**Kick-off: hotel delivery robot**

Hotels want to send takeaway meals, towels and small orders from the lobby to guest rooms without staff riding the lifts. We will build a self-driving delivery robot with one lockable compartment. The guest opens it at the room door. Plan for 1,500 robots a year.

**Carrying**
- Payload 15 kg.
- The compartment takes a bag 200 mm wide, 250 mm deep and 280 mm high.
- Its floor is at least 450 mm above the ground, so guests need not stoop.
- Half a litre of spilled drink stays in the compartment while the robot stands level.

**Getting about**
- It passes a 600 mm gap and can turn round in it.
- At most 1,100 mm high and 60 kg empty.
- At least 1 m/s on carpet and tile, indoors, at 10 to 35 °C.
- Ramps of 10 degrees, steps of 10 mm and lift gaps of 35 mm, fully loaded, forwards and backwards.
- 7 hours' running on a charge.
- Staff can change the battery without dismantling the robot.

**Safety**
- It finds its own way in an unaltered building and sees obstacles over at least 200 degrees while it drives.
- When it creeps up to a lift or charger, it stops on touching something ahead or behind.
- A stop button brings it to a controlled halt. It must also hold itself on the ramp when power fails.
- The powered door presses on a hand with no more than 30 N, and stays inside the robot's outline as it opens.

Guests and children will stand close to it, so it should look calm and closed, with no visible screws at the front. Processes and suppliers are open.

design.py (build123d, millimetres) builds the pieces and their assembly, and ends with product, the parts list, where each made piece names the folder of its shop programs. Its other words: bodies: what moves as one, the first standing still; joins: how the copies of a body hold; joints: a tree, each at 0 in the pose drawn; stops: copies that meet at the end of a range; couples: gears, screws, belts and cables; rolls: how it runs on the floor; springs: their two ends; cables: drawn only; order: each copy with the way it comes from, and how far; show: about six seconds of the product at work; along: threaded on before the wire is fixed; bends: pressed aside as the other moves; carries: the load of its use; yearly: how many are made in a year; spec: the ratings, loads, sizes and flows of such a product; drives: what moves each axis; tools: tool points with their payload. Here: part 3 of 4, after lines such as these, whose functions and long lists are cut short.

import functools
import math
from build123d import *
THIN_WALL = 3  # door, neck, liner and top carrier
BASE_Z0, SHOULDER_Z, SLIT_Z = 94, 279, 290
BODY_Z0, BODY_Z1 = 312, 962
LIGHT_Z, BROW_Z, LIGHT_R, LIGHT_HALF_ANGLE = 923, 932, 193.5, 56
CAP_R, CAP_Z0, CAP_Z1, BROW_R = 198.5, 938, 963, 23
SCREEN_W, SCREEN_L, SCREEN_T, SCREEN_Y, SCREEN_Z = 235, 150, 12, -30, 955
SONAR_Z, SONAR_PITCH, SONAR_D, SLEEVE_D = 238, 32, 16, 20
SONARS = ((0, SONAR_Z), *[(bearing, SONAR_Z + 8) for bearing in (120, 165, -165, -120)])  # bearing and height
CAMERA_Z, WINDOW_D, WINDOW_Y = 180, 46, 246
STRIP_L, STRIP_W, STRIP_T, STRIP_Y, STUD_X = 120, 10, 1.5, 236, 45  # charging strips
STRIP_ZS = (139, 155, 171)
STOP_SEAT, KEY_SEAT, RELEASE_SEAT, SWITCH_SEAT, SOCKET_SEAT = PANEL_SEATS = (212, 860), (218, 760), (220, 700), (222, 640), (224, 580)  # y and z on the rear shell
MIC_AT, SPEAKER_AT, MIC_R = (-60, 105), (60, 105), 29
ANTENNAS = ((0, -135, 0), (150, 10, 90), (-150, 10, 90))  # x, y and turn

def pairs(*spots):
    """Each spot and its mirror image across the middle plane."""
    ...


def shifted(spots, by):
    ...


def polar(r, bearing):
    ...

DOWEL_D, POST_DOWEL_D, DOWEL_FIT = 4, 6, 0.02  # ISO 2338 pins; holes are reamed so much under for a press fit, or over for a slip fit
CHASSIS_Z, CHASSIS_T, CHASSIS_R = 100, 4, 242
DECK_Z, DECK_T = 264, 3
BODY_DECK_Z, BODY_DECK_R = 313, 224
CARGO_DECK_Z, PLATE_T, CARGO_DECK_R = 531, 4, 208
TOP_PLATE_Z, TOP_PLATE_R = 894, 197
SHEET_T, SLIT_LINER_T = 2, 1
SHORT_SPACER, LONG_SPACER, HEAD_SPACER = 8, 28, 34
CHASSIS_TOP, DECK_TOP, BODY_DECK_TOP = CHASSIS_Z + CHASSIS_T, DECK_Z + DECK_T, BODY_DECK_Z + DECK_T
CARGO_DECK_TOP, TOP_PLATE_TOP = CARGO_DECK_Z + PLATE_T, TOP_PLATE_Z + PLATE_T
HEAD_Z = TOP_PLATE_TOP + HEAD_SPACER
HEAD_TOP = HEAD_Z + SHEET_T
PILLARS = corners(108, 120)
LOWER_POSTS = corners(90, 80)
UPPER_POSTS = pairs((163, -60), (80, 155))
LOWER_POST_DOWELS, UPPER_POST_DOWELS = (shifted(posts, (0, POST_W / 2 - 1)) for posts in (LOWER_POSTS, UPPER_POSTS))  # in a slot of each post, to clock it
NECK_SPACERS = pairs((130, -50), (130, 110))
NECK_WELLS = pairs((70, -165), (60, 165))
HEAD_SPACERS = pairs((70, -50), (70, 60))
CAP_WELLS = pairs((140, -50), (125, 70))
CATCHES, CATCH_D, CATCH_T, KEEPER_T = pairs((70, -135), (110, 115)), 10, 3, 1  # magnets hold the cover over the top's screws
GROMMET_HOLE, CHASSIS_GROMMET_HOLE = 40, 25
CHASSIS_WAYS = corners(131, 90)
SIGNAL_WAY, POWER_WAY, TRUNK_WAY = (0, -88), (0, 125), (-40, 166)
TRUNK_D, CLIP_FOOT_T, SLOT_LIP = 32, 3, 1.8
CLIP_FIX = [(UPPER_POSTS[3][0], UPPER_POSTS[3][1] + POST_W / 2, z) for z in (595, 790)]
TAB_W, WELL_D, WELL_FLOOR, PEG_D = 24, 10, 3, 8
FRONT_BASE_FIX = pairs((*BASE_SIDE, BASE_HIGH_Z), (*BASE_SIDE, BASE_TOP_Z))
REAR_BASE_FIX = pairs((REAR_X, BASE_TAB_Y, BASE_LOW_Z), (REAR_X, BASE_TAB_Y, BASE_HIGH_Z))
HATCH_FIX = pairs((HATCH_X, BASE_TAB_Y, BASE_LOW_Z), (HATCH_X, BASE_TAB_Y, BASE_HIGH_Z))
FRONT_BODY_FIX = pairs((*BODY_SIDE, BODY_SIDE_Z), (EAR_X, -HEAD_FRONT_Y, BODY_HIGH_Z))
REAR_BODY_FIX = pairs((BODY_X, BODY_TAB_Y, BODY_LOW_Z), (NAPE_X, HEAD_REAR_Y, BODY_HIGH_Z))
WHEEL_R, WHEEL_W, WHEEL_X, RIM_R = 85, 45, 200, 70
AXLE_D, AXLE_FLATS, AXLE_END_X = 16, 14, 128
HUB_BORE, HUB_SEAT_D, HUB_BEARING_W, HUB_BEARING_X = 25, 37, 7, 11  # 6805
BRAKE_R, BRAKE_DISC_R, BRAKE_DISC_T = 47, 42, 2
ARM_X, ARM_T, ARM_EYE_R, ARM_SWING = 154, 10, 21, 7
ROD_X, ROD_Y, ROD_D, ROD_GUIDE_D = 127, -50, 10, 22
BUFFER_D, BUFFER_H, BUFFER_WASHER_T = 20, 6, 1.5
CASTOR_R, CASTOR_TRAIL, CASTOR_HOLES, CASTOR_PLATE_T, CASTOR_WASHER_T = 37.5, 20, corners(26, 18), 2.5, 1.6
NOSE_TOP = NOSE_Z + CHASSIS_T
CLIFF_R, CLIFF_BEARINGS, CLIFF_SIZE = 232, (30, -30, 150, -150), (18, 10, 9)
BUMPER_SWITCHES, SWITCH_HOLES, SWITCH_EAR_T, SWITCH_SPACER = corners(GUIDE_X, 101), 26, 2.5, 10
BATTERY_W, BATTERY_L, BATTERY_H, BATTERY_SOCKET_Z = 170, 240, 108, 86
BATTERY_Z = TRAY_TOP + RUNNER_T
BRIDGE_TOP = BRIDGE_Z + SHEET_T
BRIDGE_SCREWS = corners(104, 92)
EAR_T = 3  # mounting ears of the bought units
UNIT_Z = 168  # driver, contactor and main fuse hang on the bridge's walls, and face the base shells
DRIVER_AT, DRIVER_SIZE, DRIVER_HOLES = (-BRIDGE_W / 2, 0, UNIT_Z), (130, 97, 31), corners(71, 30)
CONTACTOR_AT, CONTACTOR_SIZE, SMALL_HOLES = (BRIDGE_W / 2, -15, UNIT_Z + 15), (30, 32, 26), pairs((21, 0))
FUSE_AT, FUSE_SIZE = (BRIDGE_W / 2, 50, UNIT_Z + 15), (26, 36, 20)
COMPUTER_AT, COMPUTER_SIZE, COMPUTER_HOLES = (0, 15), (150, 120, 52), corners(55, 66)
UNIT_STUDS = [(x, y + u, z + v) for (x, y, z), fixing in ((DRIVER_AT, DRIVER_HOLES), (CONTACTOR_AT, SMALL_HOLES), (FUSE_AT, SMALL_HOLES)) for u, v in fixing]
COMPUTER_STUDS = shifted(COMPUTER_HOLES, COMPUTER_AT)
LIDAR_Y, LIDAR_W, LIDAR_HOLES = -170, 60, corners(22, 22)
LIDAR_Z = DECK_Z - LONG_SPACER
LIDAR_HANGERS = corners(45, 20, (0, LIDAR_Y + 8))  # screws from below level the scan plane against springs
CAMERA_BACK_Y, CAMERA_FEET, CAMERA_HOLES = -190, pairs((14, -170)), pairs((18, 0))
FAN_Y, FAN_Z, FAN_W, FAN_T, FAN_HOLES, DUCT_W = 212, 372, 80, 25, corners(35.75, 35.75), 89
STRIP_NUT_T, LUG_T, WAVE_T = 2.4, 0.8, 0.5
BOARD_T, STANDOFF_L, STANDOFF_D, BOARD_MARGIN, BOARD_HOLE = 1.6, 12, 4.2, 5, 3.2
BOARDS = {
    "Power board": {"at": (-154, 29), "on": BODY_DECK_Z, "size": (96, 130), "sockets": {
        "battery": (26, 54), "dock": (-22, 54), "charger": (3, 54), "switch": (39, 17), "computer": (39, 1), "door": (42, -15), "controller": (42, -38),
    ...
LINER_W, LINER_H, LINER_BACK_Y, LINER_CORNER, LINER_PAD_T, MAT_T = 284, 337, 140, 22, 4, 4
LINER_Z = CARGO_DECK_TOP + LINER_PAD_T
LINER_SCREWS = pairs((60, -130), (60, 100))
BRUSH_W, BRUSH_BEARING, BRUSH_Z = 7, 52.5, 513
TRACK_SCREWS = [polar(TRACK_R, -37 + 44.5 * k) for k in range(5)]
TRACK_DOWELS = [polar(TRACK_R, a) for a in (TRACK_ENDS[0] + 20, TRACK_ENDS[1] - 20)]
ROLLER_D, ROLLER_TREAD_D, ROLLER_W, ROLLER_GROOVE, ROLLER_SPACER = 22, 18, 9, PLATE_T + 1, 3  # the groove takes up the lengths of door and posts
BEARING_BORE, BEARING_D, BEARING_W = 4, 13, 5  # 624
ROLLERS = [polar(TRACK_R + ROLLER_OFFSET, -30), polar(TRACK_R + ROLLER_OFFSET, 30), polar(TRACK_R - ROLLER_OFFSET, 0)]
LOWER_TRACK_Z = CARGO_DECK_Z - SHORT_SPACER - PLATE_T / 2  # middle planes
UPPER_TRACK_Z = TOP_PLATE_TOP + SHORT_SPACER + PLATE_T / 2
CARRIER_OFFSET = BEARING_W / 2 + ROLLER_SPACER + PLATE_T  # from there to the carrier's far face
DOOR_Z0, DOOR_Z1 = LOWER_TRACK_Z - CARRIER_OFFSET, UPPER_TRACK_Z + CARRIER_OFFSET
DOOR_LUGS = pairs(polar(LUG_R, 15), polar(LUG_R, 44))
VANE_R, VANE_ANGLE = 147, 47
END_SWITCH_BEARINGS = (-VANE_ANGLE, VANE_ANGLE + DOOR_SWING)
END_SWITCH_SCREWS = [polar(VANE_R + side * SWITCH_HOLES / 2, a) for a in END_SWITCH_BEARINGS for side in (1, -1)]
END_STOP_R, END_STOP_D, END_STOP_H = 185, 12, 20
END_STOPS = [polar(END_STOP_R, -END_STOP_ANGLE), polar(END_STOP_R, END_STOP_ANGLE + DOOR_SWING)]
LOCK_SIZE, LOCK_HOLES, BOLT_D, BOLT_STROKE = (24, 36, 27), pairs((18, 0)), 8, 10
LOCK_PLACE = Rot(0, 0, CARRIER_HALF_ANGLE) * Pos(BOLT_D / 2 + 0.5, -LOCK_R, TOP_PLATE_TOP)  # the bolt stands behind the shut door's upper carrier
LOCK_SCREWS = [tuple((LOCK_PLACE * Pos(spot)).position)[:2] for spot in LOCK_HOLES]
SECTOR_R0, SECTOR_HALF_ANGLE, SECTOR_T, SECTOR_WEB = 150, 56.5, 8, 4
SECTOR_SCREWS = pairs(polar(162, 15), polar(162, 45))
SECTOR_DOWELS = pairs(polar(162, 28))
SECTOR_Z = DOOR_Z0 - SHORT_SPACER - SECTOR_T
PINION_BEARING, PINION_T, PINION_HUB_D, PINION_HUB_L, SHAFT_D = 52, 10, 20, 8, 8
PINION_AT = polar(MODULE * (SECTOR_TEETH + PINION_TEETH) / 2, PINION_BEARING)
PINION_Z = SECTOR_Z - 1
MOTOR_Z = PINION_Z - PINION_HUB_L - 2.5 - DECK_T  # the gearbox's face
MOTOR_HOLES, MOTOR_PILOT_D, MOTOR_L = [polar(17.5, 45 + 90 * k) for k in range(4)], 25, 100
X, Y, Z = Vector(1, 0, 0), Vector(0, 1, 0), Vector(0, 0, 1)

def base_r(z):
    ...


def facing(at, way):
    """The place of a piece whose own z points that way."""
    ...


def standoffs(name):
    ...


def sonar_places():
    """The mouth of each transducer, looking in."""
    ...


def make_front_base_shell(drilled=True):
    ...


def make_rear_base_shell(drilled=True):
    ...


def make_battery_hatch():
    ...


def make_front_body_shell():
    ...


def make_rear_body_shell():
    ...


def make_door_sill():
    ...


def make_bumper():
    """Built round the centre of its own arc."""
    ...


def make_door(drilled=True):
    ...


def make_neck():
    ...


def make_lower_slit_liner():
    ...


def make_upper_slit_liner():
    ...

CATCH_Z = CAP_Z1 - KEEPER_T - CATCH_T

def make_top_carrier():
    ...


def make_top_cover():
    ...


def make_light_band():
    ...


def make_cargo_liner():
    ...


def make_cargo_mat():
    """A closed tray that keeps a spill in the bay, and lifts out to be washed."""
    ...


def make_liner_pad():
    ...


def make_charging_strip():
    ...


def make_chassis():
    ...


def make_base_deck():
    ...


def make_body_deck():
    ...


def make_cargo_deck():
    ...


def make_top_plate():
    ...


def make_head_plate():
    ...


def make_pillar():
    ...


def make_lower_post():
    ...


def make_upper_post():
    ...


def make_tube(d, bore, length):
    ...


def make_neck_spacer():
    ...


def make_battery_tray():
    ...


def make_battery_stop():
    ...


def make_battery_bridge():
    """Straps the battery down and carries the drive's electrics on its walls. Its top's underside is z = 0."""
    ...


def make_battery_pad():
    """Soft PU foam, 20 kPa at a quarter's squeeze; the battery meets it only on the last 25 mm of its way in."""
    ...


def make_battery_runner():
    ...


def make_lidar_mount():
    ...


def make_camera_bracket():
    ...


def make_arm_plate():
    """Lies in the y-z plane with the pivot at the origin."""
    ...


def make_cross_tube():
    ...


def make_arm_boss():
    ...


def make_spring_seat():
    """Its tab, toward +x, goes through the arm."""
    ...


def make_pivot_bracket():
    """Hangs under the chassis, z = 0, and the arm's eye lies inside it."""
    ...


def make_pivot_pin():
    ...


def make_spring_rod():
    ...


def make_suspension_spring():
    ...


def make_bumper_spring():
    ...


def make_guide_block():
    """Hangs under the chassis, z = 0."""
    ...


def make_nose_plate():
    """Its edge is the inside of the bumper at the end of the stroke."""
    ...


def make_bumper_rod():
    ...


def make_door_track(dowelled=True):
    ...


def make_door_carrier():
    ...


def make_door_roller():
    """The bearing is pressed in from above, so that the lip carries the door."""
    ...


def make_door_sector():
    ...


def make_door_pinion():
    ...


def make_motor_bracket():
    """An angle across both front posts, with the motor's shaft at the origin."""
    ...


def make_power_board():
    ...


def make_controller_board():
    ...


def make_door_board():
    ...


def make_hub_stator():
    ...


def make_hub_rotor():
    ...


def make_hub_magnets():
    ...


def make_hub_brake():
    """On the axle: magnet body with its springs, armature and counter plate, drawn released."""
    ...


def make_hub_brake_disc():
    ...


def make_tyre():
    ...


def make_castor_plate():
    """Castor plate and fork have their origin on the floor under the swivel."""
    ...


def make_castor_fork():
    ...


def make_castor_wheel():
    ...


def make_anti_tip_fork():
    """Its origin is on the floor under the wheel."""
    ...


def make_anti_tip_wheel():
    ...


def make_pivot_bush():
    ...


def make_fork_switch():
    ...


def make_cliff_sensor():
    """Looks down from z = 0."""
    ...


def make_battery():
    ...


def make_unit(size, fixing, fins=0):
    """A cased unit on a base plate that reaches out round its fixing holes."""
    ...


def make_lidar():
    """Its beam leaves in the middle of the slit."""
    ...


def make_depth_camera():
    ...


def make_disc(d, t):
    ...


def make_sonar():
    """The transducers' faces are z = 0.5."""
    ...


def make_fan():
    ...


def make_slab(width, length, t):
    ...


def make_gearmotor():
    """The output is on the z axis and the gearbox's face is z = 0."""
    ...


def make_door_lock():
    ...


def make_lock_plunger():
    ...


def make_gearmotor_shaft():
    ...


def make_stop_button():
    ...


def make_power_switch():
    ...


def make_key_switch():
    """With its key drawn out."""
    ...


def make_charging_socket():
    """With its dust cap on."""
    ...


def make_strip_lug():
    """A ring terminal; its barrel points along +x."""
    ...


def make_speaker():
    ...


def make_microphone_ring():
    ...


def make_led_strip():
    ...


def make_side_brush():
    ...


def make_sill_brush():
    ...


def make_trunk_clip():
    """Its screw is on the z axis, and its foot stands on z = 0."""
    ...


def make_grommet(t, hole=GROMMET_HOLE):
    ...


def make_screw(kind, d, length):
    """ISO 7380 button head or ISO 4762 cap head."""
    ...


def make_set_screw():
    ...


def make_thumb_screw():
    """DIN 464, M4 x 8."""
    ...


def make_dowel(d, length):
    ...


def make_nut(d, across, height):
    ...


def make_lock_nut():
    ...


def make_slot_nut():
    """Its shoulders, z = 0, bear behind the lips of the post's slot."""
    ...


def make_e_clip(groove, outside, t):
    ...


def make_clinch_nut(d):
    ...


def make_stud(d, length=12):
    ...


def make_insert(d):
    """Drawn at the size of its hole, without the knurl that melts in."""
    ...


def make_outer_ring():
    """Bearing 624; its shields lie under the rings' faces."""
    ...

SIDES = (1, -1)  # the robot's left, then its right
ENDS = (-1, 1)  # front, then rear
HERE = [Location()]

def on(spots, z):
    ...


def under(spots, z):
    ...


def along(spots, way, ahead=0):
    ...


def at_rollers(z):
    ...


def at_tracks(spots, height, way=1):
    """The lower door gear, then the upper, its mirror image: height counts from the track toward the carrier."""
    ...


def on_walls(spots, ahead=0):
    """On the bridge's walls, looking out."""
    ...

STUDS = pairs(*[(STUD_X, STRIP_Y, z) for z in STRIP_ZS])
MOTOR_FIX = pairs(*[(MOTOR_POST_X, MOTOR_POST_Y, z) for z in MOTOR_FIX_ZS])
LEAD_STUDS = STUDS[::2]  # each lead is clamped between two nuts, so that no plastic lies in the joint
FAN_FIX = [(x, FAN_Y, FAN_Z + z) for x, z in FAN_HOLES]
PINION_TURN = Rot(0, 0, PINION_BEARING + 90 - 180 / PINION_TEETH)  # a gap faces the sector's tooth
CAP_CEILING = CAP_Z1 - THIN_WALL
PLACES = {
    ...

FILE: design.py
    "Bridge screw": on(BRIDGE_SCREWS, CHASSIS_TOP + SHEET_T),
    "Motor driver": on_walls([DRIVER_AT]),
    "Contactor": on_walls([CONTACTOR_AT]),
    "Main fuse": on_walls([FUSE_AT]),
    "Unit stud": on_walls(UNIT_STUDS, -SHEET_T) + on(COMPUTER_STUDS, BODY_DECK_Z),
    "Unit nut": on_walls(UNIT_STUDS, EAR_T) + on(COMPUTER_STUDS, BODY_DECK_TOP + EAR_T),
    **{name: on([b["at"]], b["on"] + STANDOFF_L) for name, b in BOARDS.items()},
    "Standoff": [at for name, b in BOARDS.items() for at in on(standoffs(name), b["on"])],
    "Board screw": [at for name, b in BOARDS.items() for at in on(standoffs(name), b["on"] + STANDOFF_L + BOARD_T)],
    "Camera bracket": on([(0, CAMERA_BACK_Y)], CHASSIS_TOP),
    "Depth camera": along([(0, CAMERA_BACK_Y, CAMERA_Z)], -Y),
    "Camera screw": along([(x, CAMERA_BACK_Y, CAMERA_Z + z) for x, z in CAMERA_HOLES], Y, DECK_T),
    "Camera foot screw": on(CAMERA_FEET, CHASSIS_TOP + DECK_T),
    "Pillar": on(PILLARS, CHASSIS_TOP),
    "Pillar screw": under(PILLARS, CHASSIS_Z) + on(PILLARS, DECK_TOP),
    "Base deck": on([(0, 0)], DECK_Z),
    "Base deck nut": under(NECK_WELLS, DECK_Z) + along(REAR_BASE_FIX[2:] + HATCH_FIX[2:], -Y, DECK_T) + on(LIDAR_HANGERS, DECK_TOP),
    "Spacer nut": under(NECK_SPACERS, DECK_Z),
    "Deck grommet": on((SIGNAL_WAY, POWER_WAY), DECK_Z) + on((SIGNAL_WAY, POWER_WAY), BODY_DECK_Z),
    "Lidar": on([(0, LIDAR_Y)], LIDAR_Z),
    "Lidar mount": on([(0, LIDAR_Y)], LIDAR_Z - PLATE_T),
    "Lidar screw": under(shifted(LIDAR_HOLES, (0, LIDAR_Y)), LIDAR_Z - PLATE_T),
    "Levelling spring": on(LIDAR_HANGERS, LIDAR_Z),
    "Hanger screw": under(LIDAR_HANGERS, LIDAR_Z - PLATE_T),
    "Lower post": on(LOWER_POSTS, DECK_TOP),
    "Post dowel": on(LOWER_POST_DOWELS, DECK_Z) + on(UPPER_POST_DOWELS, CARGO_DECK_Z),
    "Lower post screw": under(LOWER_POSTS, DECK_Z) + on(LOWER_POSTS, CARGO_DECK_TOP),
    "Neck": HERE,
    "Neck screw": on(NECK_WELLS, DECK_TOP + WELL_FLOOR),
    "Lower slit liner": on([(0, 0)], SLIT_Z),
    "Upper slit liner": on([(0, 0)], BODY_Z0),
    "Neck spacer": on(NECK_SPACERS, DECK_TOP),
    "Body deck": on([(0, 0)], BODY_DECK_Z),
    "Body deck nut": along(FAN_FIX, Y) + along(REAR_BODY_FIX[:2], -Y, DECK_T),
    "Body deck screw": on(NECK_SPACERS, BODY_DECK_TOP),
    "Computer": on([COMPUTER_AT], BODY_DECK_TOP),
    "Fan": along([(0, FAN_Y, FAN_Z)], -Y, DECK_T),
    "Fan screw": along(FAN_FIX, -Y, DECK_T + FAN_T),
    "Fan filter": along([(0, FAN_Y, FAN_Z)], Y),
    "Cargo deck": on([(0, 0)], CARGO_DECK_Z),
    "Upper post": on(UPPER_POSTS, CARGO_DECK_TOP),
    "Upper post screw": under(UPPER_POSTS, CARGO_DECK_Z) + on(UPPER_POSTS, TOP_PLATE_TOP),
    "Top plate": on([(0, 0)], TOP_PLATE_Z),
    "Trunk grommet": on([TRUNK_WAY], CARGO_DECK_Z) + on([TRUNK_WAY], TOP_PLATE_Z),
    "Liner pad": on([(0, 0)], CARGO_DECK_TOP),
    "Liner spacer": on(LINER_SCREWS, CARGO_DECK_TOP),
    "Cargo liner": HERE,
    "Liner screw": on(LINER_SCREWS, LINER_Z + THIN_WALL),
    "Cargo mat": on([(0, 0)], LINER_Z + THIN_WALL),
    "Door track": [Pos(0, 0, z - PLATE_T / 2) for z in (LOWER_TRACK_Z, UPPER_TRACK_Z)],
    "Track spacer": at_tracks(TRACK_SCREWS, -PLATE_T / 2, -1),
    "Track screw": at_tracks(TRACK_SCREWS, PLATE_T / 2),
    "Track dowel": at_tracks(TRACK_DOWELS, PLATE_T / 2, -1),
    "Door carrier": [Pos(0, 0, DOOR_Z0), Pos(0, 0, DOOR_Z1 - PLATE_T)],
    "Door roller": at_rollers(0),
    "Bearing inner ring": at_rollers(-BEARING_W / 2),
    "Bearing outer ring": at_rollers(-BEARING_W / 2),
    "Roller spacer": at_tracks(ROLLERS, BEARING_W / 2),
    "Roller screw": at_tracks(ROLLERS[:2], -BEARING_W / 2, -1),
    "Inner roller screw": at_tracks(ROLLERS[2:], -BEARING_W / 2, -1),
    "Roller nut": at_tracks(ROLLERS[2:], CARRIER_OFFSET),
    "Door": HERE,
    "Door screw": at_tracks(DOOR_LUGS, CARRIER_OFFSET + THIN_WALL),
    "Vane screw": on(pairs(polar(VANE_R, VANE_ANGLE)), DOOR_Z1),
    "End switch": [Pos(*polar(VANE_R, a), TOP_PLATE_TOP) * Rot(0, 0, a - 90) for a in END_SWITCH_BEARINGS],
    "End switch screw": on(END_SWITCH_SCREWS, TOP_PLATE_TOP + SWITCH_EAR_T),
    "End stop": on(END_STOPS, TOP_PLATE_TOP),
    "End stop post": on(END_STOPS, TOP_PLATE_TOP),
    "End stop screw": on(END_STOPS, TOP_PLATE_TOP + END_STOP_H),
    "Door lock": [LOCK_PLACE],
    "Lock plunger": [LOCK_PLACE],
    "Door lock screw": on(LOCK_SCREWS, TOP_PLATE_TOP + EAR_T),
    "Door sector": on([(0, 0)], SECTOR_Z),
    "Sector spacer": under(SECTOR_SCREWS, DOOR_Z0),
    "Sector dowel": under(SECTOR_DOWELS, DOOR_Z0 + PLATE_T),
    "Sector screw": under(SECTOR_SCREWS, SECTOR_Z + SECTOR_T - SECTOR_WEB),
    "Motor bracket": on([PINION_AT], MOTOR_Z),
    "Door gearmotor": on([PINION_AT], MOTOR_Z),
    "Gearmotor shaft": [Pos(*PINION_AT, MOTOR_Z) * PINION_TURN],
    "Gearmotor screw": on(shifted(MOTOR_HOLES, PINION_AT), MOTOR_Z + DECK_T),
    "Door pinion": [Pos(*PINION_AT, PINION_Z) * PINION_TURN],
    "Set screw": [Pos(*PINION_AT, PINION_Z) * PINION_TURN * facing((SHAFT_D / 2 + 5, 0, -PINION_HUB_L / 2), X)],
    "Trunk clip": along(CLIP_FIX, Y),
    "Slot nut": along(MOTOR_FIX, -Y, -SLOT_LIP) + along(CLIP_FIX, Y, -SLOT_LIP),
    "Slot screw": along(MOTOR_FIX, -Y, DECK_T) + along(CLIP_FIX, Y, CLIP_FOOT_T),
    "Head spacer": on(HEAD_SPACERS, TOP_PLATE_TOP),
    "Head plate": on([(0, 0)], HEAD_Z),
    "Head plate nut": under(CAP_WELLS, HEAD_Z) + along(REAR_BODY_FIX[2:], -Y, SHEET_T),
    "Head screw": on(HEAD_SPACERS, HEAD_TOP),
    "Front base shell": HERE,
    "Rear base shell": HERE,
    "Battery hatch": HERE,
    "Front body shell": HERE,
    "Rear body shell": HERE,
    "Door sill": HERE,
    "Sill brush": HERE,
    "Side brush": [Rot(0, 0, side * BRUSH_BEARING) for side in SIDES],
    "Shell insert": along(FRONT_BASE_FIX + FRONT_BODY_FIX, Y),
    "Front shell screw": along(FRONT_BASE_FIX + FRONT_BODY_FIX[:2], Y, DECK_T) + along(FRONT_BODY_FIX[2:], Y, SHEET_T),
    "Rear shell screw": along(REAR_BASE_FIX + REAR_BODY_FIX + HATCH_FIX, Y, WELL_FLOOR),
    "Camera window": along([(0, -WINDOW_Y, CAMERA_Z)], -Y),
    "Sonar": [at * Pos(-SONAR_PITCH / 2, 0, 0) for at in sonar_places()[::2]],
    "Sonar sleeve": sonar_places(),
    "Charging strip": along([(0, STRIP_Y, z) for z in STRIP_ZS], Y),
    "Strip stud": along(STUDS, -Y, -STRIP_T),
    "Strip nut": along(STUDS, -Y, THIN_WALL) + along(LEAD_STUDS, -Y, THIN_WALL + STRIP_NUT_T + LUG_T + WAVE_T),
    "Strip lug": along(LEAD_STUDS, -Y, THIN_WALL + STRIP_NUT_T),
    "Strip washer": along(LEAD_STUDS, -Y, THIN_WALL + STRIP_NUT_T + LUG_T),
    "Stop button": along([(0, *STOP_SEAT)], Y),
    "Power switch": along([(0, *SWITCH_SEAT)], Y),
    "Brake release button": along([(0, *RELEASE_SEAT)], Y),
    "Key switch": along([(0, *KEY_SEAT)], Y),
    "Charging socket": along([(0, *SOCKET_SEAT)], Y),
    "Panel nut": along([(0, *seat) for seat in PANEL_SEATS], -Y, THIN_WALL),
    "Top carrier": HERE,
    "Top screw": on(CAP_WELLS, HEAD_TOP + WELL_FLOOR),
    "Light band": HERE,
    "LED strip": HERE,
    "Speaker": on([SPEAKER_AT], CAP_CEILING),
    "Microphone ring": on([MIC_AT], CAP_CEILING),
    "Antenna": [Pos(x, y, CAP_CEILING - 1) * Rot(0, 0, turn) for x, y, turn in ANTENNAS],
    "Touchscreen": on([(0, SCREEN_Y)], SCREEN_Z),

    "Cover magnet": on(CATCHES, CATCH_Z),
    "Cover keeper": under(CATCHES, CAP_Z1),
    "Top cover": on([(0, 0)], CAP_Z1),
}


def placed(name, piece):
    return [at * piece for at in PLACES[name]]


def each(*names):
    """The names of all copies of these pieces."""
    return [f"{name}-{k + 1}" for name in names for k in range(len(PLACES[name]))]


if __name__ == "__main__":
    button, cap = functools.partial(make_screw, "ISO7380"), functools.partial(make_screw, "ISO4762")
    spacer, fork_switch = functools.partial(make_tube, 8, 4.3), make_fork_switch()
    assembly = Compound(children=[
        *placed("Chassis", make_chassis()),  # Chassis
        *placed("Clinch nut", make_clinch_nut(6)),  # Clinch nut
        *placed("Castor plate", make_castor_plate()),  # Castor plate
        *placed("Castor fork", make_castor_fork()),  # Castor fork
        *placed("Castor wheel", make_castor_wheel()),  # Castor wheel
        *placed("Castor washer", make_tube(12, 6.4, CASTOR_WASHER_T)),  # Castor washer
        *placed("Castor screw", button(6, 12)),  # Castor screw
        *placed("Chassis grommet", make_grommet(CHASSIS_T, CHASSIS_GROMMET_HOLE)),  # Chassis grommet
        *placed("Nose plate", make_nose_plate()),  # Nose plate
        *placed("Nose spacer", make_tube(10, 5.3, CHASSIS_Z - NOSE_TOP)),  # Nose spacer
        *placed("Nose screw", cap(5, 35)),  # Nose screw
        *placed("Anti-tip fork", make_anti_tip_fork()),  # Anti-tip fork
        *placed("Anti-tip wheel", make_anti_tip_wheel()),  # Anti-tip wheel
        *placed("Cliff sensor", make_cliff_sensor()),  # Cliff sensor
        *placed("Cliff sensor screw", button(3, 6)),  # Cliff sensor screw
        *placed("Guide block", make_guide_block()),  # Guide block
        *placed("Guide screw", button(4, 35)),  # Guide screw
        *placed("Switch spacer", make_tube(6, 3.2, SWITCH_SPACER)),  # Switch spacer
        *placed("Bumper switch", fork_switch),  # Bumper switch
        *placed("Bumper switch screw", button(3, 16)),  # Bumper switch screw
        *placed("Bumper", make_bumper()),  # Bumper
        *placed("Bumper insert", make_insert(5)),  # Bumper insert
        *placed("Bumper rod", make_bumper_rod()),  # Bumper rod
        *placed("Bumper spring", make_bumper_spring()),  # Bumper spring
        *placed("Bumper clip", make_e_clip(6, 12, 0.7)),  # Bumper clip
        *placed("Pivot bracket", make_pivot_bracket()),  # Pivot bracket
        *placed("Bracket screw", cap(4, 8)),  # Bracket screw
        *placed("Arm plate", make_arm_plate()),  # Arm plate
        *placed("Arm boss", make_arm_boss()),  # Arm boss
        *placed("Cross tube", make_cross_tube()),  # Cross tube
        *placed("Spring seat", make_spring_seat()),  # Spring seat
        *placed("Pivot bush", make_pivot_bush()),  # Pivot bush
        *placed("Pivot pin", make_pivot_pin()),  # Pivot pin
        *placed("Pivot clip", make_e_clip(9, 18.5, 1.1)),  # Pivot clip
        *placed("Hub motor stator", make_hub_stator()),  # Hub motor stator
        *placed("Hub motor rotor", make_hub_rotor()),  # Hub motor rotor
        *placed("Hub motor magnets", make_hub_magnets()),  # Hub motor magnets
        *placed("Hub motor encoder", make_tube(80, 48, BOARD_T)),  # Hub motor encoder
        *placed("Hub motor bearing", make_tube(HUB_SEAT_D, HUB_BORE + 0.1, HUB_BEARING_W)),  # Hub motor bearing
        *placed("Hub motor brake", make_hub_brake()),  # Hub motor brake
        *placed("Hub motor brake disc", make_hub_brake_disc()),  # Hub motor brake disc
        *placed("Tyre", make_tyre()),  # Tyre
        *placed("Axle washer", make_tube(30, 17, 3)),  # Axle washer
        *placed("Axle nut", make_nut(AXLE_D, 24, 14.8)),  # Axle nut
        *placed("Spring rod", make_spring_rod()),  # Spring rod
        *placed("Suspension spring", make_suspension_spring()),  # Suspension spring
        *placed("Rubber buffer", make_tube(BUFFER_D, ROD_D - 0.4, BUFFER_H)),  # Rubber buffer
        *placed("Buffer washer", make_tube(BUFFER_D, 5.3, BUFFER_WASHER_T)),  # Buffer washer
        *placed("Rod screw", button(5, 16)),  # Rod screw
        *placed("Battery tray", make_battery_tray()),  # Battery tray
        *placed("Battery", make_battery()),  # Battery
        *placed("Battery stop", make_battery_stop()),  # Battery stop
        *placed("Tray screw", button(4, 8)),  # Tray screw
        *placed("Thumb screw", make_thumb_screw()),  # Thumb screw
        *placed("Battery bridge", make_battery_bridge()),  # Battery bridge
        *placed("Battery pad", make_battery_pad()),  # Battery pad
        *placed("Battery runner", make_battery_runner()),  # Battery runner
        *placed("Bridge screw", button(4, 6)),  # Bridge screw
        *placed("Motor driver", make_unit(DRIVER_SIZE, DRIVER_HOLES)),  # Motor driver
        *placed("Contactor", make_unit(CONTACTOR_SIZE, SMALL_HOLES)),  # Contactor
        *placed("Main fuse", make_unit(FUSE_SIZE, SMALL_HOLES)),  # Main fuse
        *placed("Unit stud", make_stud(4)),  # Unit stud
        *placed("Unit nut", make_lock_nut()),  # Unit nut
        *placed("Power board", make_power_board()),  # Power board
        *placed("Controller board", make_controller_board()),  # Controller board
        *placed("Door board", make_door_board()),  # Door board
        *placed("Standoff", make_tube(STANDOFF_D, 3, STANDOFF_L)),  # Standoff
        *placed("Board screw", button(3, 6)),  # Board screw
        *placed("Camera bracket", make_camera_bracket()),  # Camera bracket
        *placed("Depth camera", make_depth_camera()),  # Depth camera
        *placed("Camera screw", button(3, 8)),  # Camera screw
        *placed("Camera foot screw", button(4, 8)),  # Camera foot screw
        *placed("Pillar", make_pillar()),  # Pillar
        *placed("Pillar screw", button(6, 16)),  # Pillar screw
        *placed("Base deck", make_base_deck()),  # Base deck
        *placed("Base deck nut", make_clinch_nut(4)),  # Base deck nut
        *placed("Spacer nut", make_clinch_nut(5)),  # Spacer nut
        *placed("Deck grommet", make_grommet(DECK_T)),  # Deck grommet
        *placed("Lidar", make_lidar()),  # Lidar
        *placed("Lidar mount", make_lidar_mount()),  # Lidar mount
        *placed("Lidar screw", button(3, 10)),  # Lidar screw
        *placed("Levelling spring", make_tube(8, 5, LONG_SPACER)),  # Levelling spring
        *placed("Hanger screw", button(4, 40)),  # Hanger screw
        *placed("Lower post", make_lower_post()),  # Lower post
        *placed("Post dowel", make_dowel(POST_DOWEL_D, 10)),  # Post dowel
        *placed("Lower post screw", button(6, 16)),  # Lower post screw
        *placed("Neck", make_neck()),  # Neck
        *placed("Neck screw", button(4, 8)),  # Neck screw
        *placed("Lower slit liner", make_lower_slit_liner()),  # Lower slit liner
        *placed("Upper slit liner", make_upper_slit_liner()),  # Upper slit liner
        *placed("Neck spacer", make_neck_spacer()),  # Neck spacer
        *placed("Body deck", make_body_deck()),  # Body deck
        *placed("Body deck nut", make_clinch_nut(4)),  # Body deck nut
        *placed("Body deck screw", cap(5, 55)),  # Body deck screw
        *placed("Computer", make_unit(COMPUTER_SIZE, COMPUTER_HOLES, fins=14)),  # Computer
        *placed("Fan", make_fan()),  # Fan
        *placed("Fan screw", button(4, 30)),  # Fan screw
        *placed("Fan filter", make_disc(FAN_W + 4, 10)),  # Fan filter
        *placed("Cargo deck", make_cargo_deck()),  # Cargo deck
        *placed("Upper post", make_upper_post()),  # Upper post
        *placed("Upper post screw", button(6, 16)),  # Upper post screw
        *placed("Top plate", make_top_plate()),  # Top plate
        *placed("Trunk grommet", make_grommet(PLATE_T)),  # Trunk grommet
        *placed("Liner pad", make_liner_pad()),  # Liner pad
        *placed("Liner spacer", spacer(LINER_PAD_T)),  # Liner spacer
        *placed("Cargo liner", make_cargo_liner()),  # Cargo liner
        *placed("Liner screw", button(4, 12)),  # Liner screw
        *placed("Cargo mat", make_cargo_mat()),  # Cargo mat
        *placed("Door track", make_door_track()),  # Door track
        *placed("Track spacer", spacer(SHORT_SPACER)),  # Track spacer
        *placed("Track screw", button(4, 16)),  # Track screw
        *placed("Track dowel", make_dowel(DOWEL_D, 16)),  # Track dowel
        *placed("Door carrier", make_door_carrier()),  # Door carrier
        *placed("Door roller", make_door_roller()),  # Door roller
        *placed("Bearing inner ring", make_tube(6.9, BEARING_BORE, BEARING_W)),  # Bearing inner ring
        *placed("Bearing outer ring", make_outer_ring()),  # Bearing outer ring
        *placed("Roller spacer", make_tube(6.5, 4.1, ROLLER_SPACER)),  # Roller spacer
        *placed("Roller screw", cap(4, 12)),  # Roller screw
        *placed("Inner roller screw", cap(4, 16)),  # Inner roller screw
        *placed("Roller nut", make_nut(4, 7, 3.2)),  # Roller nut
        *placed("Door", make_door()),  # Door
        *placed("Door screw", button(4, 8)),  # Door screw
        *placed("Vane screw", button(4, 12)),  # Vane screw
        *placed("End switch", fork_switch),  # End switch
        *placed("End switch screw", button(3, 8)),  # End switch screw
        *placed("End stop", make_tube(END_STOP_D, 7.6, END_STOP_H)),  # End stop
        *placed("End stop post", spacer(END_STOP_H)),  # End stop post
        *placed("End stop screw", button(4, 25)),  # End stop screw
        *placed("Door lock", make_door_lock()),  # Door lock
        *placed("Lock plunger", make_lock_plunger()),  # Lock plunger
        *placed("Door lock screw", button(4, 8)),  # Door lock screw
        *placed("Door sector", make_door_sector()),  # Door sector
        *placed("Sector spacer", spacer(SHORT_SPACER)),  # Sector spacer
        *placed("Sector dowel", make_dowel(DOWEL_D, 16)),  # Sector dowel
        *placed("Sector screw", button(4, 16)),  # Sector screw
        *placed("Motor bracket", make_motor_bracket()),  # Motor bracket
        *placed("Door gearmotor", make_gearmotor()),  # Door gearmotor
        *placed("Gearmotor shaft", make_gearmotor_shaft()),  # Gearmotor shaft
        *placed("Gearmotor screw", button(4, 10)),  # Gearmotor screw
        *placed("Door pinion", make_door_pinion()),  # Door pinion
        *placed("Set screw", make_set_screw()),  # Set screw
        *placed("Trunk clip", make_trunk_clip()),  # Trunk clip
        *placed("Slot nut", make_slot_nut()),  # Slot nut
        *placed("Slot screw", button(5, 8)),  # Slot screw
        *placed("Head spacer", spacer(HEAD_SPACER)),  # Head spacer
        *placed("Head plate", make_head_plate()),  # Head plate
        *placed("Head plate nut", make_clinch_nut(4)),  # Head plate nut
        *placed("Head screw", button(4, 40)),  # Head screw
        *placed("Front base shell", make_front_base_shell()),  # Front base shell
        *placed("Rear base shell", make_rear_base_shell()),  # Rear base shell
        *placed("Battery hatch", make_battery_hatch()),  # Battery hatch
        *placed("Front body shell", make_front_body_shell()),  # Front body shell
        *placed("Rear body shell", make_rear_body_shell()),  # Rear body shell
        *placed("Door sill", make_door_sill()),  # Door sill
        *placed("Sill brush", make_sill_brush()),  # Sill brush
        *placed("Side brush", make_side_brush()),  # Side brush
        *placed("Shell insert", make_insert(4)),  # Shell insert
        *placed("Front shell screw", button(4, 10)),  # Front shell screw
        *placed("Rear shell screw", button(4, 8)),  # Rear shell screw
        *placed("Camera window", make_disc(WINDOW_D, 3)),  # Camera window
        *placed("Sonar", make_sonar()),  # Sonar
        *placed("Sonar sleeve", make_tube(SLEEVE_D + 0.4, SONAR_D - 0.4, 10)),  # Sonar sleeve
        *placed("Charging strip", make_charging_strip()),  # Charging strip
        *placed("Strip stud", make_stud(3)),  # Strip stud
        *placed("Strip nut", make_nut(3, 5.5, STRIP_NUT_T)),  # Strip nut
        *placed("Strip lug", make_strip_lug()),  # Strip lug
        *placed("Strip washer", make_tube(7, 3.2, WAVE_T)),  # Strip washer
        *placed("Stop button", make_stop_button()),  # Stop button
        *placed("Power switch", make_power_switch()),  # Power switch
        *placed("Brake release button", make_power_switch()),  # Brake release button
        *placed("Key switch", make_key_switch()),  # Key switch
        *placed("Charging socket", make_charging_socket()),  # Charging socket
        *placed("Panel nut", make_nut(22, 26, 4)),  # Panel nut
        *placed("Top carrier", make_top_carrier()),  # Top carrier
        *placed("Top screw", button(4, 8)),  # Top screw
        *placed("Light band", make_light_band()),  # Light band
        *placed("LED strip", make_led_strip()),  # LED strip
        *placed("Speaker", make_speaker()),  # Speaker
        *placed("Microphone ring", make_microphone_ring()),  # Microphone ring
        *placed("Antenna", make_slab(50, 14, 1)),  # Antenna
        *placed("Touchscreen", make_slab(SCREEN_W, SCREEN_L, SCREEN_T)),  # Touchscreen
        *placed("Cover magnet", make_disc(CATCH_D, CATCH_T)),  # Cover magnet
        *placed("Cover keeper", make_disc(CATCH_D - 1, KEEPER_T)),  # Cover keeper
        *placed("Top cover", make_top_cover()),  # Top cover
    ])


# ---------------------------------------------------------------- Harness
def lead(d, colour, *points):
    """A cable along straight runs between these points, each corner bent at over three diameters."""
    points = [Vector(point) for point in points]
    ways = [(b - a).normalized() for a, b in zip(points, points[1:])]
    through = [(points[0], ways[0])]
    for corner, before, after in zip(points[1:], ways, ways[1:]):
        reach = 3.3 * d * math.tan(math.radians(before.get_angle(after)) / 2)
        through += [(corner - before * reach, before), (corner + after * reach, after)]
    through.append((points[-1], ways[-1]))
    return {"d": d, "finish": f"{colour} plastic", "through": [["frame", list(at), list(way)] for at, way in through]}


def plug(name, socket, z):
    """Comes down from this height into a board's socket."""
    b = BOARDS[name + " board"]
    (x, y), = shifted([b["sockets"][socket]], b["at"])
    return [(x, y, z), (x, y, b["on"] + STANDOFF_L + BOARD_T)]


def lane(way, bearing, z0, z1, r=12.5):
    """One cable's own upright run through a pair of grommets."""
    (x, y), = shifted([polar(r, bearing)], way)
    return [(x, y, z0), (x, y, z1)]


def from_axle(cable):
    """The cable's first end rides on the arms, and its bow takes up their swing."""
    cable["through"][0][0] = "arms"
    return cable


def terminal(at, size, y, end=1):
    """A spot on the upper or lower face of a unit on the bridge's wall."""
    return at[0] + math.copysign(11, at[0]), at[1] + y, at[2] + end * size[1] / 2


def level(spot, z):
    """Straight up or down from this spot to a height."""
    return [spot, (*spot[:2], z)]


def harness():
    under_deck, over_bridge, over_boards, over_computer, in_head = DECK_Z - 16, BRIDGE_TOP + 16, BODY_DECK_TOP + 54, BODY_DECK_TOP + 70, TOP_PLATE_TOP + 19
    trunk_foot, socket_z, socket_y, port_z = CARGO_DECK_Z - 35, BATTERY_Z + BATTERY_SOCKET_Z, BATTERY_L / 2 + 8, BODY_DECK_TOP + 26
    computer = [COMPUTER_AT[1] + end * COMPUTER_SIZE[1] / 2 for end in ENDS]
    lidar_back, under_chassis, over_arm = LIDAR_Y + LIDAR_W / 2, NOSE_TOP + 6, CHASSIS_Z - SWITCH_SPACER - 1
    driver, contactor, fuse = (functools.partial(terminal, *unit) for unit in ((DRIVER_AT, DRIVER_SIZE), (CONTACTOR_AT, CONTACTOR_SIZE), (FUSE_AT, FUSE_SIZE)))
    battery = lambda x, z=over_bridge: [(x, socket_y, socket_z), *level((x, 152, socket_z), z)]
    down_to = lambda spot: level(spot, over_bridge)[::-1]
    to_power = lambda socket, bearing, z=over_bridge: [*lane(POWER_WAY, bearing, z, over_computer - 8), (-120, 125, over_computer - 8), *plug("Power", socket, over_computer - 8)]
    from_power = lambda socket, z: plug("Power", socket, z)[::-1]
    from_computer = lambda x, bearing: [(x, computer[1], port_z), (x, 100, port_z), (x, 100, 430), *lane(TRUNK_WAY, bearing, trunk_foot, in_head)]
    from_door = lambda socket, z, bearing, r=12.5: [*plug("Door", socket, z)[::-1], (150, 130, z), *lane(TRUNK_WAY, bearing, z, in_head, r)]
    end_switch = lambda a: [(*polar(r, a), TOP_PLATE_TOP + 8) for r in (VANE_R - 35, VANE_R - 9.5)]
    sonar = lambda k: [(*polar(base_r(SONARS[k][1]) - depth, SONARS[k][0]), SONARS[k][1]) for depth in (20.7, 36)]
    # Leads to the hatch, the rear shells and the top have a loop, so that each can be held off and unplugged
    to_panel = lambda socket, bearing, seat, depth, r=12.5: [*from_power(socket, 440), (-125, 125, 440), *lane(TRUNK_WAY, bearing, 440, seat[1] - 28, r),
                                                             (62, seat[0] - depth, seat[1] - 28), (62, seat[0] - depth, seat[1]), (10, seat[0] - depth, seat[1])]
    hanging = lambda x, y, _: [(x, y, 170), (0.85 * x, y, 170), (0.85 * x, y, under_deck + 4)]
    slack = lambda half: [(-half, 30, in_head), (-half, -50 - half, in_head), (half, -50 - half, in_head), (half, -10, in_head)]  # pays out 150 mm or more
    cables = [
        # Drive power
        lead(5, "red", *battery(58), (58, FUSE_AT[1], over_bridge), *down_to(fuse(0))),
        lead(5, "red", *level(fuse(-4, -1), UNIT_Z - 25), *level(contactor(0, -1), UNIT_Z - 25)[::-1]),
        lead(5, "red", *level(contactor(-6), over_bridge), *down_to(driver(-21))),
        lead(5, "black", *battery(46), (46, -5, over_bridge), *down_to(driver(-5))),
        # The frame is bonded to minus, against static from the carpet
        lead(3, "green", *level(driver(-58), over_bridge), *down_to((LOWER_POSTS[1][0] - 4, LOWER_POSTS[1][1], DECK_Z - 2))),
        # Between the base and the power board: its feed, the contactor's coil, the quick-stop input and the charging strips
        lead(3, "red", *level(fuse(6, -1), UNIT_Z - 20), *level((128, 56, UNIT_Z - 20), under_deck), (70, 104, under_deck), *to_power("battery", 80, under_deck)),
        lead(3, "black", *battery(34), *to_power("battery", 120)),
        lead(3, "grey", *level(contactor(8), under_deck), *to_power("drive", 0, under_deck)),
        lead(3, "yellow", *level(driver(12), over_bridge), *to_power("drive", -40)),
        *[lead(3, colour, (at * Pos(15, 0, 2.2)).position, (at * Pos(27, 0, 2.2)).position, (STUD_X + 27, 170 + 7 * k, STRIP_ZS[k]),
               *level((-72, 170 + 7 * k, STRIP_ZS[k]), over_bridge), *to_power("dock", -120 - 35 * k))
          for k, (at, colour) in enumerate(zip(PLACES["Strip lug"], ("black", "yellow", "red")))],
        # From the power board
        lead(3, "grey", *from_power("lidar", over_computer), (-60, -52, over_computer), *lane(SIGNAL_WAY, 0, over_computer, 243, r=0), (-15, -122, 243), (-15, lidar_back, 243)),
        lead(4, "grey", *from_power("computer", over_computer), *level((-3, 100, port_z), over_computer)[::-1], (-3, computer[1], port_z)),
        lead(4, "grey", *from_power("controller", over_computer), (-55, -40, over_computer), *plug("Controller", "supply", over_computer)),
        lead(4, "grey", *from_power("door", over_computer), *plug("Door", "supply", over_computer)),
        lead(4, "yellow", *to_panel("stop", 180, STOP_SEAT, 34)),
        lead(4, "grey", *to_panel("switch", 150, SWITCH_SEAT, 44)),
        lead(3, "grey", *to_panel("switch", -90, RELEASE_SEAT, 44, r=5)),
        lead(3, "grey", *to_panel("switch", 0, KEY_SEAT, 44, r=0)),
        lead(4, "red", *to_panel("charger", 150, SOCKET_SEAT, 26, r=5)),
        lead(4, "grey", *from_power("screen", 432), (-125, 120, 432), *lane(TRUNK_WAY, 30, 432, in_head), *slack(18), *level((10, 24, in_head), SCREEN_Z)),
        # Sensors of the base, and the CAN bus
        lead(4, "blue", (15, lidar_back, under_deck), (15, -122, under_deck), *lane(SIGNAL_WAY, 0, under_deck, port_z), (0, computer[0], port_z)),
        lead(4, "black", (0, CAMERA_BACK_Y, CAMERA_Z), (0, -162, CAMERA_Z), (-70, -162, CAMERA_Z), (-70, -162, under_deck), (-70, -120, under_deck),
             *lane(SIGNAL_WAY, -30, under_deck, port_z), (-40, -99, port_z), (-40, computer[0], port_z)),
        lead(3, "white", *sonar(0), (64, sonar(0)[-1][1], under_deck), (64, -124, under_deck), *lane(SIGNAL_WAY, 30, under_deck, over_boards), *plug("Controller", "sonar 1", over_boards)),
        lead(3, "green", *level(driver(-40), over_bridge), *lane(SIGNAL_WAY, -90, over_bridge, over_boards - 8, r=6), *plug("Controller", "driver", over_boards - 8)),
        lead(3, "green", *battery(22, over_bridge - 8), *lane(SIGNAL_WAY, 90, over_bridge - 8, over_boards - 12, r=6), *plug("Controller", "battery", over_boards - 12)),
        lead(3, "green", *plug("Controller", "computer", port_z + 6)[::-1], (40, computer[0], port_z + 6)),
        lead(3, "green", *plug("Controller", "door", 354)[::-1], (137, -136, 354), *plug("Door", "bus", 354)),
        lead(3, "grey", (-FAN_W / 2, FAN_Y - 15, FAN_Z + 22), (-64, FAN_Y - 15, FAN_Z + 22), (-72, 120, FAN_Z + 22), *plug("Controller", "fan", FAN_Z + 22)),
        # Door
        lead(4, "grey", *level((*PINION_AT, MOTOR_Z - MOTOR_L), 360), *plug("Door", "motor", 360)),
        lead(3, "white", *from_door("shut", 462, -120), (-105, 90, in_head), (-92, -20, in_head), *end_switch(END_SWITCH_BEARINGS[0])),
        lead(3, "white", *from_door("open", 456, 120), (10, 140, in_head), *end_switch(END_SWITCH_BEARINGS[1])),
        lead(3, "white", *from_door("lock", 468, 30, 5), (95, 75, in_head), (100, -30, in_head), (LOCK_PLACE * Pos(LOCK_SIZE[0] / 2, 0, in_head - TOP_PLATE_TOP)).position),
        lead(3, "white", *from_door("light", 450, -150), (-115, 110, in_head), (-60, 10, in_head - 8), (58, 10, in_head - 8), (58, -114, in_head - 8), (-50, -114, in_head - 8),
             (-80, -108, LIGHT_Z + 5), (*polar(LIGHT_R - 1.7, -52), LIGHT_Z + 5)),
        # Head
        lead(5, "black", *from_computer(-24, 0), *slack(24), (24, 10, in_head), *level((-15, 10, in_head), SCREEN_Z)),
        lead(3, "black", *from_computer(-48, -30), *slack(30), *level((MIC_AT[0] + 15, MIC_AT[1], in_head), CAP_CEILING - 6)),
        lead(3, "black", *from_computer(24, 90), *slack(35), *level((SPEAKER_AT[0] - 8, SPEAKER_AT[1], in_head), CAP_CEILING - 14)),
    ]
    for (x, y, _), port, bearing, half, rise in zip(ANTENNAS, (-56, 32, -64), (-60, 60, -90), (40, 44, 48), ((34, 20), (44, 10), (-48, 30))):
        cables.append(lead(2, "black", *from_computer(port, bearing), *slack(half), *level((*rise, in_head), HEAD_TOP + 10), (x, y, HEAD_TOP + 10), (x, y, CAP_CEILING - 1)))
    for k, side in enumerate(SIDES):
        front, rear = CHASSIS_WAYS[k], CHASSIS_WAYS[k + 2]
        cables += [
            from_axle(lead(6, "black", (side * AXLE_END_X, 0, WHEEL_R), (side * 90, 0, WHEEL_R - 8), (side * 90, 52, WHEEL_R - 20), *lane(rear, 0, WHEEL_R - 20, over_bridge + 10, r=5),
                           *level(driver(42 + side * 12), over_bridge + 10)[::-1])),
            from_axle(lead(3, "grey", (side * (ARM_X + 12), BRAKE_R, WHEEL_R), (side * (ARM_X + 12), 66, WHEEL_R - 10), (side * (ARM_X + 6), 96, WHEEL_R - 20),
                           *lane(rear, side * 90, WHEEL_R - 20, over_bridge - 6, r=6), (side * 85, 98, over_bridge - 6), *to_power(f"brake {k + 1}", (40, -80)[k], over_bridge - 6)))]
        for n, end, way in ((k, -1, front), (k + 2, 1, rear)):
            x, y = BUMPER_SWITCHES[n]
            inward = [(side * 118, 20, under_deck + 4)] * (end > 0)
            cliff = [(*polar(r, CLIFF_BEARINGS[n]), under_chassis) for r in (CLIFF_R - CLIFF_SIZE[1] / 2, CLIFF_R - 15)]
            for socket, bearing, r, z, run in (
                    ("bumper", 78 + 16 * end, 12.5, 2 + 2 * end, [(x - side * (SWITCH_HOLES / 2 + 3.2), y, over_arm), *lane(way, side * 150, over_arm, under_deck + 4, r=6)]),
                    ("cliff", 90 + 60 * end, 6, 22 + 2 * end, [*cliff, (side * 122, end * 150, under_chassis), *lane(way, -side * 120, under_chassis, under_deck + 4, r=6)])):
                cables.append(lead(3, "white", *run, *inward, *lane(SIGNAL_WAY, side * bearing, under_deck + 4, over_boards + z, r), *plug("Controller", f"{socket} {n + 1}", over_boards + z)))
        for socket, bearing, z, run in (
                (f"sonar {(2, 5)[k]}", 126, 8, [*sonar((1, 4)[k]), *hanging(*sonar((1, 4)[k])[-1]), (side * 150, 50, under_deck + 4)]),
                (f"sonar {(3, 4)[k]}", 158, 12, [*sonar((2, 3)[k]), (side * 125, 175, under_deck), (side * 50, 135, under_deck + 4)])):
            cables.append(lead(3, "white", *run, *lane(SIGNAL_WAY, side * bearing, run[-1][2], over_boards + z), *plug("Controller", socket, over_boards + z)))
    return cables


# ---------------------------------------------------------------- Order of assembly
def put(copies, way, travel=40):
    return {"put": [copies] if isinstance(copies, str) else copies, "from": list(way), "travel": travel}


def group(name, first, steps, way, travel):
    """Pieces that are built aside on a first one, then fitted as one."""
    return [{"group": name, "steps": [{"put": [first] if isinstance(first, str) else first}, *steps]}, put("@" + name, way, travel)]


def stator_parts(k):
    return [f"Hub motor stator-{k}", f"Hub motor encoder-{k}", f"Hub motor brake-{k}"]


def wheel_parts(k):
    return [f"Hub motor rotor-{k}", f"Hub motor magnets-{k}", f"Hub motor bearing-{k}", f"Hub motor bearing-{k + 2}", f"Hub motor brake disc-{k}", f"Tyre-{k}"]


def axle_steps():
    """The axle is welded, then gets its bushes, brackets and hub motors, and goes under the chassis as one."""
    welded, fitted = [], []
    for k, out in enumerate((X, -X), 1):
        welded += [put(f"Arm plate-{k}", out), put(f"Arm boss-{k}", out), put(f"Spring seat-{k}", -out)]
        fitted += [put(f"Pivot bush-{k}", out), put(f"Pivot bush-{k + 2}", -out), put(f"Pivot bracket-{k}", -Y), put(f"Pivot pin-{k}", out, 60), put(f"Pivot clip-{k}", -Y, 25),
                   put(stator_parts(k) + wheel_parts(k), out, 60), put(f"Axle washer-{k}", -out), put(f"Axle nut-{k}", -out)]
    return group("axle", "Cross tube-1", welded + fitted, -Z, 200)


def nose_steps(k):
    return [put(each("Nose spacer")[4 * k:4 * k + 4], -Z),
            *group(f"nose {k + 1}", f"Nose plate-{k + 1}", [put(each("Cliff sensor")[2 * k:2 * k + 2], Z), put(each("Cliff sensor screw")[4 * k:4 * k + 4], Z)], -Z, 100),
            put([f"Anti-tip fork-{k + 1}", f"Anti-tip wheel-{k + 1}"], -Z), put(each("Nose screw")[4 * k:4 * k + 4], -Z)]


def door_gear_steps(k, out):
    """A carrier gets its outer rollers, the track between, then the inner roller; both go on the dowels as one."""
    numbers = range(3 * k - 2, 3 * k + 1)
    rollers = [{"group": f"roller {n}", "steps": [{"put": [f"Door roller-{n}"]}, put([f"Bearing inner ring-{n}", f"Bearing outer ring-{n}"], Z), put(f"Roller spacer-{n}", out)]}
               for n in numbers]
    outer = [*[put(f"@roller {n}", -out) for n in numbers[:2]], put(each("Roller screw")[2 * k - 2:2 * k], -out)]
    inner = [put(f"@roller {3 * k}", Y), put(f"Inner roller screw-{k}", -out), put(f"Roller nut-{k}", out)]
    return [put(each("Track dowel")[2 * k - 2:2 * k], out), put(each("Track spacer")[5 * k - 5:5 * k], out), *rollers,
            *group(f"door gear {k}", f"Door carrier-{k}", [*outer, {"put": [f"Door track-{k}"], "path": [list(Y * 8), list(out * -40)]}, *inner], out, 60),
            put(each("Track screw")[5 * k - 5:5 * k], out)]


def sonar_steps(k):
    inward = -Vector(polar(1, SONARS[k][0]))
    return [put(each("Sonar sleeve")[2 * k:2 * k + 2], inward, 20), put(f"Sonar-{k + 1}", inward, 20)]


def flat(steps):
    """Groups that are built inside other groups are listed before them."""
    listed = []
    for step in steps:
        if "group" in step:
            inner = flat(step["steps"])
            listed += [s for s in inner if "group" in s]
            step = {**step, "steps": [s for s in inner if "group" not in s]}
        listed.append(step)
    return listed


def order():
    above, below = (lambda *names: [put(each(name), Z, 60) for name in names]), (lambda *names: [put(each(name), -Z, 60) for name in names])
    return flat([
        {"put": ["Chassis-1"]}, *above("Clinch nut", "Chassis grommet", "Pillar"), put(each("Pillar screw")[:4], -Z), *nose_steps(0), *nose_steps(1),
        *[put([f"Castor plate-{k}", f"Castor fork-{k}", f"Castor wheel-{k}"], -Z) for k in range(1, 5)],
        *below("Castor washer", "Castor screw", "Guide block", "Guide screw", "Switch spacer", "Bumper switch", "Bumper switch screw"),
        *below("Spring rod"), put(each("Rod screw")[2:], Z), put(each("Rubber buffer")[2:], -Z, 60), *below("Suspension spring"),
        *axle_steps(), *above("Bracket screw"), put(each("Rubber buffer")[:2], -Z), *below("Buffer washer"), put(each("Rod screw")[:2], -Z),
        *above("Battery tray", "Battery runner"), put("Battery stop-1", Z), *above("Tray screw"),
        *group("bridge", "Battery bridge-1", [
            put(each("Unit stud")[:4], X), put(each("Unit stud")[4:8], -X), put("Battery pad-1", -Z, 130), put("Motor driver-1", -X), put(each("Contactor", "Main fuse"), X),
            put(each("Unit nut")[:4], -X), put(each("Unit nut")[4:8], X)], Z, 220),
        *above("Bridge screw"), put("Battery-1", Y, 380), put("Battery stop-2", Z, 30), *above("Thumb screw"),
        *group("camera", "Camera bracket-1", [put("Depth camera-1", -Y), put(each("Camera screw"), Y)], Z, 60), *above("Camera foot screw"),
        *group("base deck", "Base deck-1", [
            put(each("Base deck nut")[:4] + each("Spacer nut"), -Z), put(each("Base deck nut")[4:8], -Y), put(each("Base deck nut")[8:] + each("Post dowel")[:4], Z),
            put(each("Deck grommet")[:2], Z), *above("Lower post"), put(each("Lower post screw")[:4], -Z), *below("Levelling spring"),
            *group("lidar", "Lidar mount-1", [*above("Lidar"), *below("Lidar screw")], -Z, 100), *below("Hanger screw")], Z, 120),
        put(each("Pillar screw")[4:], Z),
        *[step for k, end in enumerate(ENDS) for step in group(f"bumper {k + 1}", f"Bumper-{k + 1}", [
            put(each(name)[2 * k:2 * k + 2], Y * -end, 70) for name in ("Bumper insert", "Bumper rod", "Bumper spring")], Y * end, 260)],
        put(each("Bumper clip"), -X, 14),
        put("Neck-1", Z, 300), *above("Neck screw", "Lower slit liner", "Neck spacer"),
        *group("front base", "Front base shell-1", [put(each("Shell insert")[:4], Y), put("Camera window-1", -Y), *sonar_steps(0)], -Y, 260),
        put(each("Front shell screw")[:4], Y, 350),
        *group("body deck", "Body deck-1", [
            put(each("Standoff") + each("Unit stud")[8:], -Z), put(each("Body deck nut")[:4], Y), put(each("Body deck nut")[4:], -Y),
            *below("Upper slit liner"), put(each("Deck grommet")[2:], Z), put("Fan-1", -Y), put(each("Fan screw"), -Y), put("Fan filter-1", Y),
            *above("Computer", *BOARDS), put(each("Board screw") + each("Unit nut")[8:], Z)], Z, 260),
        *above("Body deck screw"), put(each("Slot nut")[2:4], Z, 150), put(each("Slot nut")[:2], Z, 150),
        *group("cargo deck", "Cargo deck-1", [put(["Trunk grommet-1", *each("Post dowel")[4:]], Z), *above("Upper post"), put(each("Upper post screw")[:4], -Z),
                                              *door_gear_steps(1, -Z), *below("Sector dowel", "Sector spacer", "Door sector", "Sector screw")], Z, 80),
        put(each("Lower post screw")[4:], Z), *above("Liner pad", "Liner spacer"), put("Cargo liner-1", -Y, 380), *above("Liner screw"), {"put": ["Cargo mat-1"], "path": [[0, 0, 10], [0, -380, 0]]},
        *[step for k in (1, 2) for step in (put(f"Slot nut-{k + 4}", Z, 330), put(f"Trunk clip-{k}", Y), put(f"Slot screw-{k + 4}", Y))], *above("Top plate"),
        put(each("Upper post screw")[4:], Z), put("Trunk grommet-2", Z), *above("End switch", "End switch screw", "End stop post", "End stop screw", "End stop"),
        *door_gear_steps(2, Z), put(each("Door lock", "Lock plunger"), Z), *above("Door lock screw", "Vane screw"),
        put("Door-1", -Y, 150), put(each("Door screw")[:4], -Z), put(each("Door screw")[4:], Z),
        *group("door drive", "Motor bracket-1", [put(["Door gearmotor-1", "Gearmotor shaft-1"], -Z, 100), *above("Gearmotor screw", "Door pinion"),
                                                 put("Set screw-1", Plane(PINION_TURN).x_dir)], -Z, 15)[:1],
        {"put": ["@door drive"], "path": [[0, 0, -20], [0, -150, 0]]}, put(each("Slot screw")[:4], -Y),
        *above("Head spacer"), *group("head plate", "Head plate-1", [put(each("Head plate nut")[:4], -Z), put(each("Head plate nut")[4:], -Y)], Z, 60), *above("Head screw"),
        *group("front body", "Front body shell-1", [put(each("Shell insert")[4:], Y), put("Door sill-1", -Y), put(each("Sill brush", "Side brush"), Y)], -Y, 260),
        put(each("Front shell screw")[4:], Y, 350),
        *group("rear body", "Rear body shell-1", [put(each("Stop button", "Power switch", "Brake release button", "Key switch", "Charging socket"), Y, 80), put(each("Panel nut"), -Y, 70)], Y, 260),
        *group("rear base", "Rear base shell-1", [step for k in range(1, 5) for step in sonar_steps(k)], Y, 260),
        *group("hatch", "Battery hatch-1", [*[step for k in range(3) for step in group(f"strip {k + 1}", f"Charging strip-{k + 1}", [put(each("Strip stud")[2 * k:2 * k + 2], Y)], Y, 40)],
                                            *[put(copies, -Y) for copies in (each("Strip nut")[:6], each("Strip lug"), each("Strip washer"), each("Strip nut")[6:])]], Y, 80),
        put(each("Rear shell screw"), Y, 60),
        *group("top", "Top carrier-1", [*below("Speaker", "Microphone ring", "Antenna", "Light band"), put("LED strip-1", Y, 20), *above("Touchscreen", "Cover magnet")], Z, 60),
        *above("Top screw"), *group("cover", "Top cover-1", below("Cover keeper"), Z, 60),
    ])


# ---------------------------------------------------------------- Product
def made(material, finish, *names):
    return {name: {"folder": name.lower().replace(" ", "_"), "material": material, "finish": finish} for name in names}


def bought(what, *names, **more):
    return {name: {"bought": what, **more} for name in names}


def thread(male, d, pitch, z0, z1, spots=((0, 0),)):
    return [{"male": male, "d": d, "pitch": pitch, "from": [x, y, z0], "to": [x, y, z1]} for x, y in spots]


def hinge(name, on_body, at, axis, **more):
    return {"name": name, "type": "hinge", "on": on_body, "moves": name, "at": list(at), "axis": list(axis), **more}


def joined(kind, firsts, seconds):
    return [[a, b, kind] for a, b in zip(firsts, seconds, strict=True)]


WHITE, BLACK = "#f1ece2 plastic", "#0b0b0e plastic"
HUB_MOTOR = "hub servo motor 24 V 200 W, 170 x 45 tyre, Hall sensors, 4096 count encoder and 8 N m spring-applied brake"
CASTOR = "swivel castor 75 mm, PU wheel, 100 high, plate 66 x 50"
ANTI_TIP = "fixed castor 50 mm, nylon wheel, 70 high, plate 46 x 46"
GEARMOTOR = "planetary gear motor 42 mm, 24 V 6 W, 27:1, 110 rpm, back-drivable, with encoder"
LOCK = "solenoid bolt 24 V 2 W, 10 mm stroke, held out by its spring without current"
HANDS = ("left", "right")

product = {
    "name": "Hotel delivery robot",
    "yearly": 1500,
    "pieces": {
        **made("ABS", WHITE, "Front base shell", "Rear base shell", "Front body shell", "Rear body shell", "Neck"),
        **made("ABS V0", WHITE, "Battery hatch"),  # it carries the charging strips
        **made("ABS", "#1c1a17 plastic", "Bumper", "Lower slit liner", "Upper slit liner"),
        **made("ABS", "light grey plastic", "Cargo liner", "Battery runner"),
        **made("ABS", "#d9d9de paint", "Door sill"),
        **made("PC-ABS", BLACK, "Door", "Top carrier"),
        **made("PC", BLACK, "Top cover"),
        **made("PC", "#5b4be0 plastic", "Light band"),
        **made("silicone", "dark grey rubber", "Cargo mat"),
        **made("rubber EPDM", "black rubber", "Liner pad"),
        **made("foam", "black rubber", "Battery pad"),
        **made("mild steel S235", "dark grey paint", "Chassis", "Base deck"),
        **made("mild steel S235", "zinc steel", "Pivot bracket", "Arm plate", "Arm boss", "Cross tube", "Spring seat", "Nose plate", "Motor bracket"),
        **made("galvanised steel DX51D", "zinc steel", "Battery tray", "Battery stop", "Battery bridge", "Head plate"),
        **made("aluminium 5052-H32", "aluminium", "Body deck", "Camera bracket"),
        **made("aluminium 6061-T6", "aluminium", "Cargo deck", "Top plate", "Lidar mount", "Door track", "Door carrier", "Pillar", "Spring rod", "Neck spacer"),
        **made("aluminium 6063-T6", "aluminium", "Lower post", "Upper post"),
        **made("stainless steel 303", "stainless steel", "Pivot pin", "Bumper rod"),
        **made("spring steel", "blackened steel", "Suspension spring", "Bumper spring"),
